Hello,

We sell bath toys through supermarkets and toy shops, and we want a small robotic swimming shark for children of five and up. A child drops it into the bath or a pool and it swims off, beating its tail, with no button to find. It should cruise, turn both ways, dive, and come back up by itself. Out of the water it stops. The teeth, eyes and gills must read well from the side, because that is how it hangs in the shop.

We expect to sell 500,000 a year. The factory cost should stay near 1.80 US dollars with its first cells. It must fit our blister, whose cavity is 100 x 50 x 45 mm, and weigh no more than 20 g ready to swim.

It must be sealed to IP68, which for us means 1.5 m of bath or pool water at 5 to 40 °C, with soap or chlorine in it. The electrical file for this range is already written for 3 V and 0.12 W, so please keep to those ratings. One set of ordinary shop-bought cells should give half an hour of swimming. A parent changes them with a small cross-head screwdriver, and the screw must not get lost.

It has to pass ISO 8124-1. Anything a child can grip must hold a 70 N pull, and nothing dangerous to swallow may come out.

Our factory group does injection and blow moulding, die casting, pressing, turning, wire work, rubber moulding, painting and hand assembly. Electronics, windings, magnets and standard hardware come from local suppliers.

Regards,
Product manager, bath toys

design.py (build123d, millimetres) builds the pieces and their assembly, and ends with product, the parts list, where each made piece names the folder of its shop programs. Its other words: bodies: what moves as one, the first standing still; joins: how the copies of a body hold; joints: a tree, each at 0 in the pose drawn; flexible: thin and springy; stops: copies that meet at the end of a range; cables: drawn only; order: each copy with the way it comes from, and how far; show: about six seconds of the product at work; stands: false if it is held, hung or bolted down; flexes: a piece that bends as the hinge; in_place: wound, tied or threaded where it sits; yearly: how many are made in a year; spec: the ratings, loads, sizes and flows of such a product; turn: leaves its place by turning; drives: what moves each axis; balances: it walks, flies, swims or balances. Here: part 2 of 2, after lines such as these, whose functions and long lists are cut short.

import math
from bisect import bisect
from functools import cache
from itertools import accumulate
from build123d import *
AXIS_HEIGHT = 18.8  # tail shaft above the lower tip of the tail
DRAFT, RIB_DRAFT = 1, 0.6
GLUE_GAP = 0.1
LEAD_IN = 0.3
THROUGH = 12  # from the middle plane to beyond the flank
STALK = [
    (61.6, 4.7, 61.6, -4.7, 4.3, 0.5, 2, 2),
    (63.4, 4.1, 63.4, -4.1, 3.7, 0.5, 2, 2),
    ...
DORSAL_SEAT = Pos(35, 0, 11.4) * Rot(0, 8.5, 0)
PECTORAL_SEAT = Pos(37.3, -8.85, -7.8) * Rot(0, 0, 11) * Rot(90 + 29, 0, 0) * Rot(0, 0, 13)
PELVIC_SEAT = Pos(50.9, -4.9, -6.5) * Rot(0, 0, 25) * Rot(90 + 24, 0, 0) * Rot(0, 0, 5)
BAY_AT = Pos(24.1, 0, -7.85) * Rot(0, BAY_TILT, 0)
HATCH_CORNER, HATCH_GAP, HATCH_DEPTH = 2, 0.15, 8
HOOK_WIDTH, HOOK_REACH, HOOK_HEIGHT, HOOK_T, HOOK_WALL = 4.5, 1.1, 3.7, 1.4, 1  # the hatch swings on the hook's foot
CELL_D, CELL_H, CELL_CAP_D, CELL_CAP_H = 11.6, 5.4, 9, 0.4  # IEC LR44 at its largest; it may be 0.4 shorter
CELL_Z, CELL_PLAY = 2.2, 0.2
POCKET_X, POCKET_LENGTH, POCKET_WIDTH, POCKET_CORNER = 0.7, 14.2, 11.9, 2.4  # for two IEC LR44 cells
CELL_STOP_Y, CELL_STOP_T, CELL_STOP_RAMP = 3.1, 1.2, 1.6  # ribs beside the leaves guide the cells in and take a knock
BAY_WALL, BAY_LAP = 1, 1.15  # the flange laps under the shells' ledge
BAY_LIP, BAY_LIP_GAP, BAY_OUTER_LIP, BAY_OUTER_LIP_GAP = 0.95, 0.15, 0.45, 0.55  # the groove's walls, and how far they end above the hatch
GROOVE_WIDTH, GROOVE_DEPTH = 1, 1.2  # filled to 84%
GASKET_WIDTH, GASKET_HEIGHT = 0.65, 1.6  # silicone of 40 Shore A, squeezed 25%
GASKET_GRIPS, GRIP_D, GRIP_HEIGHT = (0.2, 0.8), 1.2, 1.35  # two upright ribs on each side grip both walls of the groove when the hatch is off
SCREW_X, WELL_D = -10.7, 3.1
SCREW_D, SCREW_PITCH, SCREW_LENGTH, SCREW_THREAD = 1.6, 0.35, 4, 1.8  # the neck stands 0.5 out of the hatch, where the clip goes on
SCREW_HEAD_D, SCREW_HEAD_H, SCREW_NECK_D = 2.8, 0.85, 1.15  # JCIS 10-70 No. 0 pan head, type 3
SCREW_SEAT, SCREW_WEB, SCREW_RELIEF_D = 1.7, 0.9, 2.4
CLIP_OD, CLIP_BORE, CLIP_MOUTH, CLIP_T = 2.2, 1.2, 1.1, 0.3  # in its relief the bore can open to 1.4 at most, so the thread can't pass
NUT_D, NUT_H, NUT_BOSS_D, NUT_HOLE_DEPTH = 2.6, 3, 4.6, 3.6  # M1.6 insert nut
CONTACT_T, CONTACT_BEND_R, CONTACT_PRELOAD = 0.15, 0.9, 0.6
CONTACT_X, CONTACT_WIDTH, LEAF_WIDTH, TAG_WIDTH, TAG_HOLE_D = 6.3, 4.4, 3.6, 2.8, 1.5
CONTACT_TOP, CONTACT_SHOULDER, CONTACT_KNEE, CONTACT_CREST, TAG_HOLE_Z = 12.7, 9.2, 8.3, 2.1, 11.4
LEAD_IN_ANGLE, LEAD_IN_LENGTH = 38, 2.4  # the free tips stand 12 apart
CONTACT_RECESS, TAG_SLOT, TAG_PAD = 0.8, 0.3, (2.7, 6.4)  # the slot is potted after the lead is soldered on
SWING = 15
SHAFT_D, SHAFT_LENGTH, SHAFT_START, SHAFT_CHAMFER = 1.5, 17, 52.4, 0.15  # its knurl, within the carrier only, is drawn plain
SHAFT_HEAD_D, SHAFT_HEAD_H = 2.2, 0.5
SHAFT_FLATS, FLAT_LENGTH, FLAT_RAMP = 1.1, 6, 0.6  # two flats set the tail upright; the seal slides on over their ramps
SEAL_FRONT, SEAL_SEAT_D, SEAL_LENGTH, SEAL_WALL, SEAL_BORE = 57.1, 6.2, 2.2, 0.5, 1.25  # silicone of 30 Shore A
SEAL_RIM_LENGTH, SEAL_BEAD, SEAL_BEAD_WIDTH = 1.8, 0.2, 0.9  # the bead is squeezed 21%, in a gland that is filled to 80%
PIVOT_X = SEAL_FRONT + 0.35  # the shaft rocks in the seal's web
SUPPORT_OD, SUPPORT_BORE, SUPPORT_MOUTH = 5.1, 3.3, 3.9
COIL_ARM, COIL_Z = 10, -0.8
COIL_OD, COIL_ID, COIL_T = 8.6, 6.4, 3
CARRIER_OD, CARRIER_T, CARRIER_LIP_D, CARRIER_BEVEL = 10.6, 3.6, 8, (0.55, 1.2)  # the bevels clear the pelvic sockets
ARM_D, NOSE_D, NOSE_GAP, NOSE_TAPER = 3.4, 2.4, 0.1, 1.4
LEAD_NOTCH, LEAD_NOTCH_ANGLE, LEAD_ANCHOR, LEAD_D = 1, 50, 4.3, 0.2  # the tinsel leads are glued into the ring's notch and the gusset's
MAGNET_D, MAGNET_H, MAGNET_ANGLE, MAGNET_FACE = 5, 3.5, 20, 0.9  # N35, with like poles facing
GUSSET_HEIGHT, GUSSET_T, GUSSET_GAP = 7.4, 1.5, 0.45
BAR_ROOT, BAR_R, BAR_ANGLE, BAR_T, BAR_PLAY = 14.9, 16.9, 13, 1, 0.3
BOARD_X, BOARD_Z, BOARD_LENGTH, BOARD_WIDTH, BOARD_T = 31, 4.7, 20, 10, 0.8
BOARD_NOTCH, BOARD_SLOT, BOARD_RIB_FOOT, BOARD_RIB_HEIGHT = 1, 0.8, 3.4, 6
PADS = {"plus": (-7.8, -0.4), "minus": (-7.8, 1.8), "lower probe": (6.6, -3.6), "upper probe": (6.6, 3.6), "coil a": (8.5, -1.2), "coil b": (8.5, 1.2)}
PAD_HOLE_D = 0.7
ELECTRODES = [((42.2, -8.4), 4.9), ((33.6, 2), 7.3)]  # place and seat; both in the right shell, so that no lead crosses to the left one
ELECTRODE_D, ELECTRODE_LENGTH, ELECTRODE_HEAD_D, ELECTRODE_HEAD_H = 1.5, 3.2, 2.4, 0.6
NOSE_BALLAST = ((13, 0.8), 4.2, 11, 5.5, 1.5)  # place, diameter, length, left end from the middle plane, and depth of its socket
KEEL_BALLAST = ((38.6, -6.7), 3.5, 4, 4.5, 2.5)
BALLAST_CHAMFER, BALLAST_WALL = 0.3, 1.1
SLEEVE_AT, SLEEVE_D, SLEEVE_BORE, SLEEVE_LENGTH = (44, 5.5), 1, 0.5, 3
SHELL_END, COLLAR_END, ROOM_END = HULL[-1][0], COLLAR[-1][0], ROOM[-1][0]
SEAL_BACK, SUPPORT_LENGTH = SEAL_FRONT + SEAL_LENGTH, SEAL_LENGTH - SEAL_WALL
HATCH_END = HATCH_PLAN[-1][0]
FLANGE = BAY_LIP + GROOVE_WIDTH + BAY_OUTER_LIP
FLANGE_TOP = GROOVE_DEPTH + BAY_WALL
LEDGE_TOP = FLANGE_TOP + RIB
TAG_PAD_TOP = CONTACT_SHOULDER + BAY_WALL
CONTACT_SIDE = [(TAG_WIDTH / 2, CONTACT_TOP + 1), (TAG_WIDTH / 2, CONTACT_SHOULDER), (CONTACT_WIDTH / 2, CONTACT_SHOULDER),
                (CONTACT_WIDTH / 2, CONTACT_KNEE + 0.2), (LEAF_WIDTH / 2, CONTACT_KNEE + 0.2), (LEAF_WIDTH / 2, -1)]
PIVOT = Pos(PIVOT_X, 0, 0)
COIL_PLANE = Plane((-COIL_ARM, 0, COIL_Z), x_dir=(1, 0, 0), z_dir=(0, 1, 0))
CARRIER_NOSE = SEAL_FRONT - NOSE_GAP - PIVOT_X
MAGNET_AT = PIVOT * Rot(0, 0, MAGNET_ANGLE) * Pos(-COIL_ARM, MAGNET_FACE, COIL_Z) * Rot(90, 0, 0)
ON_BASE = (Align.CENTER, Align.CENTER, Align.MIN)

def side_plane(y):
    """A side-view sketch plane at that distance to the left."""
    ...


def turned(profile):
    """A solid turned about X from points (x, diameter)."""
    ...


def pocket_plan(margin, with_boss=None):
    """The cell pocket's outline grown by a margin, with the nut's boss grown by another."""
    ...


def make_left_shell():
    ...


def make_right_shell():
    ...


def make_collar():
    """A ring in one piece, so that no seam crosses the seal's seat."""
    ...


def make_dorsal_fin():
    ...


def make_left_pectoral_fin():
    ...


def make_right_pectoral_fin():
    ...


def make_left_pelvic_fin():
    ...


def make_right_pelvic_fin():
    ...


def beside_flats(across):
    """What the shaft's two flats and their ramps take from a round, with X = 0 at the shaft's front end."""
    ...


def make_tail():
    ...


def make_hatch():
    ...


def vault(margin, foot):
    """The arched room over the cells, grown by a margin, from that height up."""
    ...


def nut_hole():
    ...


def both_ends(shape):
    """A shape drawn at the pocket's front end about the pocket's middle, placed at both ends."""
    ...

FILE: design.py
def cell_stops():
    """Two ribs on an end wall. They let a leaf bend 0.15 further than the longest cells do."""
    face, wall = -CELL_H - CELL_PLAY, -POCKET_LENGTH / 2 - 0.2
    with BuildPart() as stops:
        with BuildSketch(side_plane(CELL_STOP_Y)):
            Polygon((wall, BAY_LIP_GAP), (face - CELL_STOP_RAMP / 2, BAY_LIP_GAP), (face, CELL_STOP_RAMP),
                    (face + CELL_PLAY / 2, CONTACT_SHOULDER), (wall, CONTACT_SHOULDER), align=None)
        extrude(amount=CELL_STOP_T, both=True)
        with BuildSketch():
            with Locations((0, -CELL_STOP_Y)):
                Rectangle(2 * POCKET_LENGTH, CELL_STOP_T)
        extrude(amount=THROUGH, taper=-RIB_DRAFT, mode=Mode.INTERSECT)
        mirror(about=Plane.XZ)
    return stops.part


def bay_pocket():
    """The room for the cells, with a recess in its roof for each contact's plate."""
    with BuildPart() as recess:
        with Locations((-CONTACT_X - 0.02, 0, CONTACT_SHOULDER)):
            Box(CONTACT_RECESS, CONTACT_WIDTH + 2 * GLUE_GAP, 2 * BAY_WALL, align=(Align.MIN, Align.CENTER, Align.MAX))
    with BuildPart() as pocket:
        add([vault(0, 0), *both_ends(recess.part)])
        add(both_ends(cell_stops()), mode=Mode.SUBTRACT)
    return pocket.part


def make_battery_bay():
    # A vault over the cells that shuts the hull off from the hatch
    tag = -CONTACT_X - 0.02 + TAG_SLOT / 2
    with BuildPart() as pad:
        with BuildSketch(Plane.XY.offset(TAG_PAD_TOP)):
            with Locations((tag + 0.2, 0)):
                RectangleRounded(*TAG_PAD, 0.4)
        extrude(amount=-3 * BAY_WALL, taper=-DRAFT)
    with BuildPart() as slot:
        with Locations((tag, 0, TAG_PAD_TOP)):
            Box(TAG_SLOT, TAG_WIDTH + 2 * GLUE_GAP, 3 * BAY_WALL)
        with BuildSketch(Plane.XY.offset(TAG_PAD_TOP)):  # well for the sealant
            with Locations((tag, 0)):
                Rectangle(TAG_SLOT + 3 * LEAD_IN, TAG_WIDTH + 4 * LEAD_IN)
        extrude(amount=-LEAD_IN, taper=45)
    with BuildPart() as bay:
        with BuildSketch(Plane.XY.offset(BAY_OUTER_LIP_GAP)):  # flange, which gasket and water press against the shells' ledge
            add(pocket_plan(FLANGE))
        extrude(amount=FLANGE_TOP - BAY_OUTER_LIP_GAP)
        chamfer(bay.edges().group_by(Axis.Z)[-1], LEAD_IN)
        with BuildSketch(Plane.XY.offset(BAY_LIP_GAP)):  # inner lip, and the flange round the nut's boss
            add(pocket_plan(BAY_LIP, BAY_LAP))
        extrude(amount=GROOVE_DEPTH - BAY_LIP_GAP)
        with BuildSketch(Plane.XY.offset(GROOVE_DEPTH)):  # pilot in the ledge's window
            add(pocket_plan(FLANGE - BAY_LAP, 0))
        extrude(amount=LEDGE_TOP - GROOVE_DEPTH)
        add([vault(BAY_WALL, FLANGE_TOP), *both_ends(pad.part)])
        with BuildSketch():  # blind boss for the nut, on which the hatch is drawn tight
            with Locations((SCREW_X, 0)):
                Circle(NUT_BOSS_D / 2)
        extrude(amount=NUT_HOLE_DEPTH + BAY_WALL, taper=DRAFT)
        with BuildSketch():  # the gasket's groove
            add(pocket_plan(BAY_LIP + GROOVE_WIDTH))
            add(pocket_plan(BAY_LIP), mode=Mode.SUBTRACT)
        extrude(amount=GROOVE_DEPTH, mode=Mode.SUBTRACT)
        add([bay_pocket(), nut_hole(), *both_ends(slot.part)], mode=Mode.SUBTRACT)
    return bay.part


def make_gasket():
    # A ring of upright section that is pressed into the bay's groove, either way up
    with BuildPart() as grip:
        Cylinder(GRIP_D / 2, GRIP_HEIGHT)
        fillet(grip.edges().filter_by(GeomType.CIRCLE), LEAD_IN)
    with BuildPart() as gasket:
        path = pocket_plan(BAY_LIP + GROOVE_WIDTH / 2).face().outer_wire()
        with BuildSketch(Plane(path @ 0, x_dir=(0, 0, 1), z_dir=path % 0)):
            SlotOverall(GASKET_HEIGHT, GASKET_WIDTH)
        sweep(path=path)
        with Locations(*[side @ place for side in path.edges().filter_by(GeomType.LINE) for place in GASKET_GRIPS]):
            add(grip.part)
    return gasket.part


def make_screw_clip():
    # It snaps onto the screw's neck from the side, above the hatch's face, and drops into the relief
    with BuildPart() as clip:
        with BuildSketch():
            Circle(CLIP_OD / 2)
            Circle(CLIP_BORE / 2, mode=Mode.SUBTRACT)
            Rectangle(CLIP_OD, CLIP_MOUTH, align=(Align.MAX, Align.CENTER), mode=Mode.SUBTRACT)
        extrude(amount=CLIP_T)
    return clip.part


def leaf_angle():
    """The slant at which the leaf's crest just meets the cell."""
    return math.degrees(math.atan2(CONTACT_X - CELL_H - CONTACT_T + 0.05, CONTACT_KNEE - CONTACT_CREST))


def make_contact():
    # A leaf on a plate with a solder tag, with X = 0 on the back of its recess
    mid, slant, back = CONTACT_T / 2, math.radians(leaf_angle()), math.radians(LEAD_IN_ANGLE)
    crest = (mid + (CONTACT_KNEE - CONTACT_CREST) * math.tan(slant), CONTACT_CREST)
    tip = (crest[0] - LEAD_IN_LENGTH * math.sin(back), CONTACT_CREST - LEAD_IN_LENGTH * math.cos(back))
    with BuildPart() as contact:
        with BuildSketch(Plane.XZ):
            with BuildLine():
                FilletPolyline((mid, CONTACT_TOP), (mid, CONTACT_KNEE), crest, tip, radius=CONTACT_BEND_R + mid)
            trace(line_width=CONTACT_T)
        extrude(amount=CONTACT_WIDTH, both=True)
        with BuildSketch(Plane.YZ):
            with BuildLine():
                Polyline(*CONTACT_SIDE, *[(-y, z) for y, z in CONTACT_SIDE[::-1]], close=True)
            make_face()
            with Locations((0, TAG_HOLE_Z)):
                Circle(TAG_HOLE_D / 2, mode=Mode.SUBTRACT)
        extrude(amount=2, both=True, mode=Mode.INTERSECT)
    return contact.part


# ---- Tail drive ----
def coil_seat():
    with BuildPart() as seat:
        with BuildSketch(COIL_PLANE.offset(-COIL_T / 2)):
            Circle(COIL_OD / 2 + GLUE_GAP)
        extrude(amount=CARRIER_T, taper=-DRAFT / 2)
        with Locations(COIL_PLANE.offset(CARRIER_T / 2)):  # lead-in
            Cone(COIL_OD / 2, COIL_OD / 2 + 2 * LEAD_IN, 2 * LEAD_IN)
    return seat.part


def carrier_shaft():
    """The shaft as it lies in the carrier, which is moulded round it."""
    return Pos(SHAFT_START - PIVOT_X, 0, 0) * make_tail_shaft()


def guide_bar():
    with BuildPart() as bar:
        with BuildSketch(Plane.XY.offset(COIL_Z)):
            with BuildLine():
                front = CenterArc((0, 0), BAR_R, 180 - BAR_ANGLE, 2 * BAR_ANGLE)
                side = BAR_ROOT * math.tan(math.radians(BAR_ANGLE))
                Polyline(front @ 1, (-BAR_ROOT, -side), (-BAR_ROOT, side), front @ 0)
            make_face()
        extrude(amount=BAR_T / 2, both=True)
        chamfer([e for e in bar.edges().filter_by(Plane.XY) if abs(e.center().Y) > side], 0.2)
    return bar.part


def make_coil_carrier():
    """About the pivot: a ring for the coil, with the guide bar ahead of it and the arm for the shaft behind."""
    root = -COIL_ARM + COIL_ID / 2
    with BuildPart() as carrier:
        with BuildSketch(COIL_PLANE):
            Circle(CARRIER_OD / 2)
        extrude(amount=CARRIER_T / 2, both=True)
        chamfer(carrier.edges().filter_by(GeomType.CIRCLE), *CARRIER_BEVEL[::-1], reference=carrier.faces().filter_by(GeomType.CYLINDER)[0])
        add(turned([(root, 0), (root, ARM_D), (CARRIER_NOSE - NOSE_TAPER, ARM_D), (CARRIER_NOSE, NOSE_D), (CARRIER_NOSE, 0)]))
        with BuildSketch(Plane.XZ):  # gusset, which bears on the hull's end wall when the tail is pulled
            with Locations((-COIL_ARM, 0)):
                Rectangle(ROOM_END - GUSSET_GAP - (PIVOT_X - COIL_ARM), GUSSET_HEIGHT, align=(Align.MIN, Align.CENTER))
        extrude(amount=GUSSET_T / 2, both=True)
        add(guide_bar())
        add([coil_seat(), carrier_shaft()], mode=Mode.SUBTRACT)
        with BuildSketch(COIL_PLANE):
            Circle(CARRIER_LIP_D / 2)
        extrude(amount=-CARRIER_T, mode=Mode.SUBTRACT)
        with BuildSketch(COIL_PLANE.offset(CARRIER_T / 2)):  # notch for the coil's leads
            with PolarLocations(COIL_OD / 2, 1, -LEAD_NOTCH_ANGLE):
                Rectangle(CARRIER_OD - COIL_ID, LEAD_NOTCH)
        extrude(amount=-LEAD_NOTCH, mode=Mode.SUBTRACT)
        with Locations((-LEAD_ANCHOR, 0, GUSSET_HEIGHT / 2)):  # notch in which the leads cross the gusset
            Box(0.8 * LEAD_NOTCH, ARM_D, 1.6 * LEAD_NOTCH, mode=Mode.SUBTRACT)
    return carrier.part


def make_tail_shaft():
    with BuildPart() as shaft:
        Cylinder(SHAFT_D / 2, SHAFT_LENGTH, rotation=(0, 90, 0), align=ON_BASE)
        Cylinder(SHAFT_HEAD_D / 2, SHAFT_HEAD_H, rotation=(0, 90, 0), align=ON_BASE)
        rims = shaft.edges().filter_by(GeomType.CIRCLE).sort_by(Axis.X)
        chamfer([rims[0], rims[-1]], SHAFT_CHAMFER)
        add(beside_flats(SHAFT_FLATS), mode=Mode.SUBTRACT)
    return shaft.part


def make_sealing_ring():
    """U section: a web, an inner sleeve that grips the shaft, and a rim whose bead is squeezed in the collar."""
    bore, lip, rim, bead = SEAL_BORE / 2, SUPPORT_OD / 2, SUPPORT_OD / 2 + SEAL_WALL, (SEAL_WALL + SEAL_RIM_LENGTH) / 2
    with BuildPart() as seal:
        with BuildSketch(Plane.XZ):
            with BuildLine():
                Polyline((rim, bead + SEAL_BEAD_WIDTH / 2), (rim, SEAL_RIM_LENGTH), (lip, SEAL_RIM_LENGTH), (lip, SEAL_WALL), (bore + SEAL_WALL, SEAL_WALL),
                         (bore + SEAL_WALL, SEAL_LENGTH), (bore, SEAL_LENGTH), (bore, 0), (rim, 0), (rim, bead - SEAL_BEAD_WIDTH / 2))
                ThreePointArc((rim, bead - SEAL_BEAD_WIDTH / 2), (rim + SEAL_BEAD, bead), (rim, bead + SEAL_BEAD_WIDTH / 2))
            make_face()
        revolve(axis=Axis.Z)
        chamfer(seal.edges().group_by(Axis.Z)[0], 0.15)
    return seal.part


def make_support_ring():
    """Its bore is crowned, so that the seal's inner sleeve can rock in it."""
    out, mouth_r = SUPPORT_OD / 2, SUPPORT_MOUTH / 2
    with BuildPart() as ring:
        with BuildSketch(Plane.XZ):
            with BuildLine():
                Polyline((mouth_r, 0), (out, 0), (out, SUPPORT_LENGTH), (mouth_r, SUPPORT_LENGTH))
                ThreePointArc((mouth_r, SUPPORT_LENGTH), (SUPPORT_BORE / 2, SUPPORT_LENGTH / 2), (mouth_r, 0))
            make_face()
        revolve(axis=Axis.Z)
        chamfer(ring.edges().filter_by(GeomType.CIRCLE).group_by(Axis.Z)[0].sort_by(SortBy.RADIUS)[-1], 0.2)
    return ring.part


def make_electrode():
    with BuildPart() as pin:
        Cylinder(ELECTRODE_D / 2, ELECTRODE_LENGTH, align=ON_BASE)
        fillet(pin.edges().sort_by(Axis.Z)[-1], 0.4)
        with Locations((0, 0, -ELECTRODE_HEAD_H)):
            Cylinder(ELECTRODE_HEAD_D / 2, ELECTRODE_HEAD_H, align=ON_BASE)
        chamfer(pin.edges().sort_by(Axis.Z)[0], 0.2)
    return pin.part


def ballast(d, length):
    with BuildPart() as slug:
        Cylinder(d / 2, length)
        chamfer(slug.edges().filter_by(GeomType.CIRCLE), BALLAST_CHAMFER)
    return slug.part


def make_nose_ballast():
    return ballast(*NOSE_BALLAST[1:3])


def make_keel_ballast():
    return ballast(*KEEL_BALLAST[1:3])


def board_outline():
    x, y = BOARD_LENGTH / 2, BOARD_WIDTH / 2
    with BuildSketch() as outline:
        Rectangle(2 * x, 2 * (y - BOARD_NOTCH))
        Rectangle(2 * (x - BOARD_NOTCH), 2 * y)
        fillet(outline.vertices().filter_by(lambda v: abs(v.X) < x and abs(v.Y) < y), 0.5)
        chamfer(outline.vertices().filter_by(lambda v: abs(v.Y) > y - 0.01), LEAD_IN)
    return outline.sketch


def make_control_board():
    with BuildPart() as board:
        extrude(board_outline(), amount=BOARD_T)
        with Locations(*PADS.values()):
            Hole(PAD_HOLE_D / 2)
    return board.part


# ---- Bought parts ----
def make_coil():
    with BuildPart() as coil:
        Cylinder(COIL_OD / 2, COIL_T)
        Hole(COIL_ID / 2)
    return coil.part


def make_lead_sleeve():
    with BuildPart() as sleeve:
        Cylinder(SLEEVE_D / 2, SLEEVE_LENGTH)
        Hole(SLEEVE_BORE / 2)
    return sleeve.part


def make_magnet():
    with BuildPart() as magnet:
        Cylinder(MAGNET_D / 2, MAGNET_H, align=ON_BASE)
        chamfer(magnet.edges().filter_by(GeomType.CIRCLE), 0.15)
    return magnet.part


def make_cell():
    with BuildPart() as cell:
        Cylinder(CELL_D / 2, CELL_H - CELL_CAP_H, align=ON_BASE)
        fillet(cell.edges().filter_by(GeomType.CIRCLE), 0.4)
        Cylinder(CELL_CAP_D / 2, CELL_H, align=ON_BASE)
    return cell.part


def make_hatch_screw():
    with BuildPart() as screw:
        Cylinder(SCREW_HEAD_D / 2, SCREW_HEAD_H, align=ON_BASE)
        fillet(screw.edges().sort_by(Axis.Z)[-1], 0.4)
        with BuildSketch(Plane.XY.offset(SCREW_HEAD_H)):
            for angle in (0, 90):
                Rectangle(1.7, 0.4, rotation=angle)
        extrude(amount=-0.6, mode=Mode.SUBTRACT)
        with Locations((0, 0, -SCREW_LENGTH)):
            Cylinder(SCREW_NECK_D / 2, SCREW_LENGTH, align=ON_BASE)
            Cylinder(SCREW_D / 2, SCREW_THREAD, align=ON_BASE)
        chamfer(screw.edges().sort_by(Axis.Z)[0], 0.2)
    return screw.part


def make_nut():
    with BuildPart() as nut:
        Cylinder(NUT_D / 2, NUT_H, align=(Align.CENTER, Align.CENTER, Align.MAX))
        Hole(SCREW_D / 2)
    return nut.part


# ---- Assembly ----
BODY = Pos(0, 0, AXIS_HEIGHT)
BAY = BODY * BAY_AT
ALONG_X = Rot(0, 90, 0)


def opposite(place):
    """The place on the right side that answers to one on the left."""
    plane = Plane(place)
    return Plane(*[(v.X, -v.Y, v.Z) for v in (plane.origin, plane.x_dir, plane.z_dir)]).location


def across(at):
    """A place on the middle plane, with its axis pointing to the left."""
    return Pos(at[0], 0, at[1]) * Rot(90, 0, 0)


def in_socket(at, d, length, end, depth):
    return across(at) * Pos(0, 0, end - length / 2)


if __name__ == "__main__":
    magnet, electrode, cell, contact = make_magnet(), make_electrode(), make_cell(), make_contact()
    assembly = Compound(children=[
        BODY * make_right_shell(),  # Right shell-1
        BODY * make_left_shell(),  # Left shell-1
        BODY * make_collar(),  # Collar-1
        BODY * DORSAL_SEAT * make_dorsal_fin(),  # Dorsal fin-1
        BODY * PECTORAL_SEAT * make_left_pectoral_fin(),  # Left pectoral fin-1
        BODY * opposite(PECTORAL_SEAT) * make_right_pectoral_fin(),  # Right pectoral fin-1
        BODY * PELVIC_SEAT * make_left_pelvic_fin(),  # Left pelvic fin-1
        BODY * opposite(PELVIC_SEAT) * make_right_pelvic_fin(),  # Right pelvic fin-1
        BAY * make_hatch(),  # Hatch-1
        BAY * make_battery_bay(),  # Battery bay-1
        BAY * Pos(0, 0, GROOVE_DEPTH / 2) * make_gasket(),  # Gasket-1
        BAY * Pos(SCREW_X, 0, -SCREW_SEAT) * Rot(180, 0, 0) * make_hatch_screw(),  # Hatch screw-1
        BAY * Pos(SCREW_X, 0, SCREW_WEB - SCREW_SEAT) * make_screw_clip(),  # Screw clip-1
        BAY * Pos(SCREW_X, 0, 0) * Rot(180, 0, 0) * make_nut(),  # Nut-1
        *[BAY * end for end in both_ends(Pos(-CONTACT_X, 0, 0) * contact)],  # Cell contact
        *[BAY * Pos(POCKET_X + x, 0, CELL_Z) * ALONG_X * cell for x in (-CELL_H, 0)],  # Cell
        BODY * Pos(BOARD_X, 0, BOARD_Z) * make_control_board(),  # Control board-1
        *[BODY * opposite(across(at) * Pos(0, 0, seat)) * electrode for at, seat in ELECTRODES],  # Electrode
        *[BODY * place * magnet for place in (MAGNET_AT, opposite(MAGNET_AT))],  # Magnet
        BODY * in_socket(*NOSE_BALLAST) * make_nose_ballast(),  # Nose ballast-1
        BODY * in_socket(*KEEL_BALLAST) * make_keel_ballast(),  # Keel ballast-1
        BODY * Pos(SLEEVE_AT[0], 0, SLEEVE_AT[1]) * ALONG_X * make_lead_sleeve(),  # Lead sleeve-1
        BODY * Pos(SEAL_FRONT, 0, 0) * ALONG_X * make_sealing_ring(),  # Sealing ring-1
        BODY * Pos(SEAL_FRONT + SEAL_WALL, 0, 0) * ALONG_X * make_support_ring(),  # Support ring-1
        BODY * PIVOT * make_coil_carrier(),  # Coil carrier-1
        BODY * across((PIVOT_X - COIL_ARM, COIL_Z)) * make_coil(),  # Coil-1
        BODY * Pos(SHAFT_START, 0, 0) * make_tail_shaft(),  # Tail shaft-1
        BODY * make_tail(),  # Tail-1
    ])


def point(x, y, z, frame=BODY):
    return list((frame * Pos(x, y, z)).position)


def pad(name, top=False):
    return point(BOARD_X + PADS[name][0], PADS[name][1], BOARD_Z + top * BOARD_T)


def lead(colour, *way):
    """A stranded lead in the hull, through points with their directions."""
    return {"d": 0.4, "finish": f"{colour} plastic", "through": [["hull", *stop] for stop in way]}


def tag(way):
    return point(POCKET_X + way * CONTACT_X, way * TAG_HOLE_D / 2, TAG_HOLE_Z, BAY)


def head(n):
    (x, z), seat = ELECTRODES[n]
    return point(x, seat - ELECTRODE_HEAD_H, z)


def coil_lead(name, apart):
    """Tinsel wire: glued along the carrier and through the gusset's notch near the pivot, then in a slack bow to the clamped sleeve."""
    x, out, anchor, top = PIVOT_X - COIL_ARM, math.radians(LEAD_NOTCH_ANGLE), PIVOT_X - LEAD_ANCHOR, GUSSET_HEIGHT / 2
    notch = [point(x + r * math.cos(out), COIL_T / 2 - 0.3 + apart, COIL_Z + r * math.sin(out)) for r in (COIL_OD / 2, CARRIER_OD / 2)]
    return {"d": LEAD_D, "finish": "copper", "through": [
        *[["tail", p, [math.cos(out), 0, math.sin(out)]] for p in notch],
        ["tail", point(anchor - 1, 1.5 + apart, top + 0.1), [1, 0, -0.2]],
        *[["tail", point(anchor, way * GUSSET_T / 3, top - 0.4 + apart), [0, -1, 0]] for way in (1, -1)],
        ["tail", point(anchor - 1.2, -1.6, top + 0.2 + apart), [-1, 0, 0.5]],
        ["hull", point(x + 1, -0.6 + apart, SLEEVE_AT[1] - 0.3), [-1, 0.4, 0.2]],
        *[["hull", point(SLEEVE_AT[0] + way * SLEEVE_LENGTH / 2, apart, SLEEVE_AT[1]), [-1, 0, 0]] for way in (1, -1)],
        ["hull", point(BOARD_X + BOARD_LENGTH / 2 - 0.4, PADS[name][1], BOARD_Z + 1.8), [-1, 0, 0]],
        ["hull", pad(name, top=True), [0, 0, -1]]]}


def toward(place, x, y, z):
    return list((place * Pos(x, y, z)).position - place.position)


def beats(count, left, right, hertz):
    return [{"move": {"tail": angle}, "seconds": 0.5 / hertz} for _ in range(count) for angle in (left, right)]


SILVER = "#a9abb8 paint"
BELOW = toward(BAY, 0, 0, -1)
LEFT, RIGHT, AHEAD, AFT = [0, -1, 0], [0, 1, 0], [-1, 0, 0], [1, 0, 0]

product = {
    "name": "Robotic swimming shark",
    "yearly": 500000,
    "pieces": {
        "Right shell": {"folder": "right_shell", "material": "ABS", "finish": SILVER},
        "Left shell": {"folder": "left_shell", "material": "ABS", "finish": SILVER},
        "Collar": {"folder": "collar", "material": "ABS", "finish": SILVER},
        # All fins are soft, so that their tips fold under a finger.
        "Dorsal fin": {"folder": "dorsal_fin", "material": "TPU", "finish": SILVER},
        "Left pectoral fin": {"folder": "left_pectoral_fin", "material": "TPU", "finish": SILVER},
        "Right pectoral fin": {"folder": "right_pectoral_fin", "material": "TPU", "finish": SILVER},
        "Left pelvic fin": {"folder": "left_pelvic_fin", "material": "TPU", "finish": SILVER},
        "Right pelvic fin": {"folder": "right_pelvic_fin", "material": "TPU", "finish": SILVER},
        "Tail": {"folder": "tail", "material": "TPU", "finish": "#8f8694 plastic"},  # translucent
        "Hatch": {"folder": "hatch", "material": "ABS", "finish": "#dfe1ee plastic"},
        "Battery bay": {"folder": "battery_bay", "material": "ABS", "finish": "#dfe1ee plastic"},
        "Gasket": {"folder": "gasket", "material": "silicone", "finish": "white rubber"},
        "Cell contact": {"folder": "cell_contact", "material": "stainless spring steel 301", "finish": "nickel", "flexible": True},
        "Screw clip": {"folder": "screw_clip", "material": "stainless spring steel 301", "finish": "stainless steel", "flexible": True},
        "Control board": {"folder": "control_board", "material": "FR4", "finish": "green plastic"},
        "Electrode": {"folder": "electrode", "material": "stainless steel 304", "finish": "nickel"},
        "Nose ballast": {"folder": "nose_ballast", "material": "cold-heading steel C10C", "finish": "zinc steel"},
        "Keel ballast": {"folder": "keel_ballast", "material": "cold-heading steel C10C", "finish": "zinc steel"},
        "Sealing ring": {"folder": "sealing_ring", "material": "silicone", "finish": "white rubber"},
        "Support ring": {"folder": "support_ring", "material": "acetal (POM)", "finish": "black plastic"},
        "Coil carrier": {"folder": "coil_carrier", "material": "PA6-GF30", "finish": "white plastic"},
        "Tail shaft": {"folder": "tail_shaft", "material": "stainless steel 304", "finish": "stainless steel"},  # hard drawn
        "Coil": {"bought": "self-bonded air-core coil 8.6 x 6.4 x 3, 520 turns of 0.06, 74 ohm, 3 V, with two 0.2 tinsel leads", "material": "copper", "finish": "copper", "grams": 0.33},
        "Lead sleeve": {"bought": "silicone cable sleeve 1 x 0.5 x 3", "material": "silicone", "finish": "white rubber", "grams": 0.002},
        "Magnet": {"bought": "MAGNET 5x3.5"},
        "Cell": {"bought": "LR44 alkaline button cell 1.5 V 0.13 Ah", "material": "steel", "finish": "nickel", "grams": 1.95},
        "Nut": {"bought": "INSERT M1.6x3"},
        "Hatch screw": {"bought": "captive screw M1.6 x 4, JCIS No. 0 pan head, cross recess, stainless A2", "material": "stainless steel", "finish": "stainless steel", "grams": 0.08,
                        "threads": [{"male": True, "d": SCREW_D, "pitch": SCREW_PITCH, "from": [0, 0, SCREW_THREAD - SCREW_LENGTH], "to": [0, 0, -SCREW_LENGTH]}]},
    },
    "bodies": {"hull": ["Right shell-1"], "tail": ["Tail shaft-1", "Coil carrier-1", "Coil-1", "Tail-1"]},
    # Shells, bay, collar and fins are bonded with solvent cement, metal with epoxy, and the tail with cyanoacrylate.
    "joins": [
        ["Left shell-1", "Right shell-1", "glue"],
        *[[piece, f"{side} shell-1", "glue"] for piece in ("Battery bay-1", "Dorsal fin-1", "Collar-1") for side in ("Left", "Right")],
        *[[f"{side} {fin} fin-1", f"{side} shell-1", "glue"] for side in ("Left", "Right") for fin in ("pectoral", "pelvic")],
        *[[f"Magnet-{n}", f"{side} shell-1", "glue"] for n, side in ((1, "Left"), (2, "Right"))],
        *[[f"Electrode-{n}", "Right shell-1", "glue"] for n in (1, 2)],
        ["Nose ballast-1", "Right shell-1", "glue"],
        ["Keel ballast-1", "Left shell-1", "glue"],
        *[[f"Cell contact-{n}", "Battery bay-1", "glue"] for n in (1, 2)],
        ["Nut-1", "Battery bay-1", "press"],  # heat-set: its 3 mm knurl is melted into the boss, and is drawn plain at the hole's size
        ["Coil-1", "Coil carrier-1", "glue"],
        ["Coil carrier-1", "Tail shaft-1", "overmould"],  # round the head and the knurl; the mould holds the shaft by its flats
        ["Tail-1", "Tail shaft-1", "glue"],
        ["Sealing ring-1", "Tail shaft-1", "press"],  # stretched onto the shaft by a fifth
    ],
    # The shaft rocks in the seal, guided by the carrier's bar. The soft blade bends a little further in the water
    "joints": [{"name": "tail", "type": "hinge", "on": "hull", "moves": "tail", "at": point(PIVOT_X, 0, 0), "axis": [0, 0, 1],
                "range": [-SWING, SWING], "flexes": "Sealing ring-1"}],
    "stops": [{"joint": "tail", "at": SWING, "between": ["Coil carrier-1", "Left shell-1"]},
              {"joint": "tail", "at": -SWING, "between": ["Coil carrier-1", "Right shell-1"]}],
    # The peak is the coil's torque on fresh cells (2.3 V under load).
    # Magnet-2 acts on the coil as well
    "drives": [{"joint": "tail", "by": ["Magnet-1", "Coil-1"], "rated": 0.00025, "peak": 0.0004, "speed": 500, "brake": False}],
    "balances": True,
    "stands": False,

    # One rail: 3 V from two LR44 cells in series, 40 mA at most, to J1 on the board by the red and the black lead.
    # Q1 blocks reversed cells. There is no fuse: the cells' own resistance limits a short to less than 1 A.
    # U1 and U2 work down to 1.8 V, and U1 stops the strokes when the loaded rail falls to 1.9 V.
    # Coil: H-bridge U2 through J3 and two tinsel leads. Water sensor: controller U1 through J2, 10 k in each line, and the yellow leads.
    # There is no switch or stop button: dry electrodes, or four minutes in water, put the bridge to sleep.
    "cables": [
        lead("red", (tag(-1), [-1, 0, 0]), (point(17.6, -0.8, 5.7), [0, 0, 1]), (point(19.4, -0.7, 7.4), [1, 0, 0]), (point(21.4, -0.5, 7.3), [1, 0, -0.1]),
             (pad("plus", top=True), [0, 0, -1])),
        lead("black", (tag(1), [0.3, 1, 0]), (point(30, 3.4, 3), [-1, 0, 0]), (point(25, 2.4, 3), [-1, 0, 0]), (pad("minus"), [0, 0, 1])),
        lead("yellow", (head(0), [0, -1, 0]), (point(41.2, 2, -5.8), [-0.4, 0, 1]), (point(38.6, 1, -2.4), [0, -0.3, 1]), (pad("lower probe"), [0, 0, 1])),
        lead("yellow", (head(1), [0, -1, 0]), (point(35.4, 4, 2), [1, -0.5, 0]), (pad("upper probe"), [0, 0, 1])),
        coil_lead("coil a", -0.1), coil_lead("coil b", 0.1),
    ],
    # The contacts go into the bay first. They, the electrodes and the coil are then soldered to the board on the bench,
    # sealed in, and laid in the right shell as one harness
    "order": [
        {"put": ["Right shell-1"]},
        {"put": ["Magnet-2"], "from": LEFT, "travel": 15},
        {"put": ["Nose ballast-1"], "from": LEFT, "travel": 15},
        {"put": ["Electrode-1", "Electrode-2"], "from": LEFT, "travel": 20},
        {"group": "bay", "steps": [
            {"put": ["Battery bay-1"]},
            {"put": ["Nut-1"], "from": BELOW, "travel": 6},
            {"put": ["Cell contact-1", "Cell contact-2"], "from": BELOW, "travel": 15}]},
        {"put": ["@bay"], "from": LEFT, "travel": 20},
        {"put": ["Control board-1"], "from": LEFT, "travel": 15},
        {"put": ["Dorsal fin-1"], "from": LEFT, "travel": 10},
        {"group": "drive", "steps": [
            {"put": ["Tail shaft-1"]},
            {"put": ["Coil carrier-1"], "in_place": "poured"},  # moulded round the shaft
            {"put": ["Coil-1"], "from": RIGHT, "travel": 8}]},
        {"put": ["@drive"], "from": LEFT, "travel": 15},
        {"put": ["Lead sleeve-1"], "from": LEFT, "travel": 10},
        {"group": "left side", "steps": [
            {"put": ["Left shell-1"]},
            {"put": ["Magnet-1", "Keel ballast-1"], "from": RIGHT, "travel": 15}]},
        # The joint round the bay lies open in the hatch's recess, and the cement is run into it from there once the hull is shut.
        {"put": ["@left side"], "from": LEFT, "travel": 20},
        {"group": "stern", "steps": [
            {"put": ["Collar-1"]},
            {"group": "seal", "steps": [
                {"put": ["Sealing ring-1"]},
                {"put": ["Support ring-1"], "from": AFT, "travel": 5}]},
            {"put": ["@seal"], "from": AHEAD, "travel": 8}]},
        {"put": ["@stern"], "from": AFT, "travel": 16},
        {"put": ["Left pectoral fin-1", "Left pelvic fin-1"], "from": LEFT, "travel": 10},
        {"put": ["Right pectoral fin-1", "Right pelvic fin-1"], "from": RIGHT, "travel": 10},
        {"put": ["Tail-1"], "from": AFT, "travel": 15},
        {"put": ["Gasket-1"], "from": BELOW, "travel": 12},
        {"put": ["Cell-1"], "from": BELOW, "travel": 18},
        {"put": ["Cell-2"], "from": BELOW, "travel": 18},
        # The screw takes its clip on the bench and hangs loose in the hatch while that swings shut. Here it comes last, as it is driven home.
        {"group": "hatch", "steps": [
            {"put": ["Hatch-1"]},
            {"put": ["Screw clip-1"], "from": toward(BAY, 0, 0, 1), "travel": 5}]},
        {"put": ["@hatch"], "turn": {"at": point(HATCH_END + HATCH_GAP, 0, -HOOK_HEIGHT, BAY), "axis": [0, -1, 0], "angle": 12},
         "path": [toward(BAY, HATCH_GAP - HOOK_REACH, 0, 0), toward(BAY, 0, 0, -12)]},
        {"put": ["Hatch screw-1"], "from": BELOW, "travel": 10},  # wound through the hatch's web, in which it forms a thread
    ],
    "show": [*beats(4, -SWING, SWING, 2.5), *beats(3, -SWING, 0, 3), *beats(3, SWING, 0, 3), *beats(7, -SWING, SWING, 5), {"move": {"tail": 0}, "seconds": 0.8}],
    # The mass is an estimate: just under the 16.8 g of water displaced.
    # The load is the pull test for toys, on the stalk. It passes from the shaft through the carrier's gusset into the hull.
    "spec": {"size": [90, None, None], "grams": 16.6, "volts": 3, "watts": 0.12, "ip": 68,
             "loads": [{"on": "Tail-1", "newtons": 70, "way": AFT, "at": point(STALK[2][0], 0, 0)}]},
}
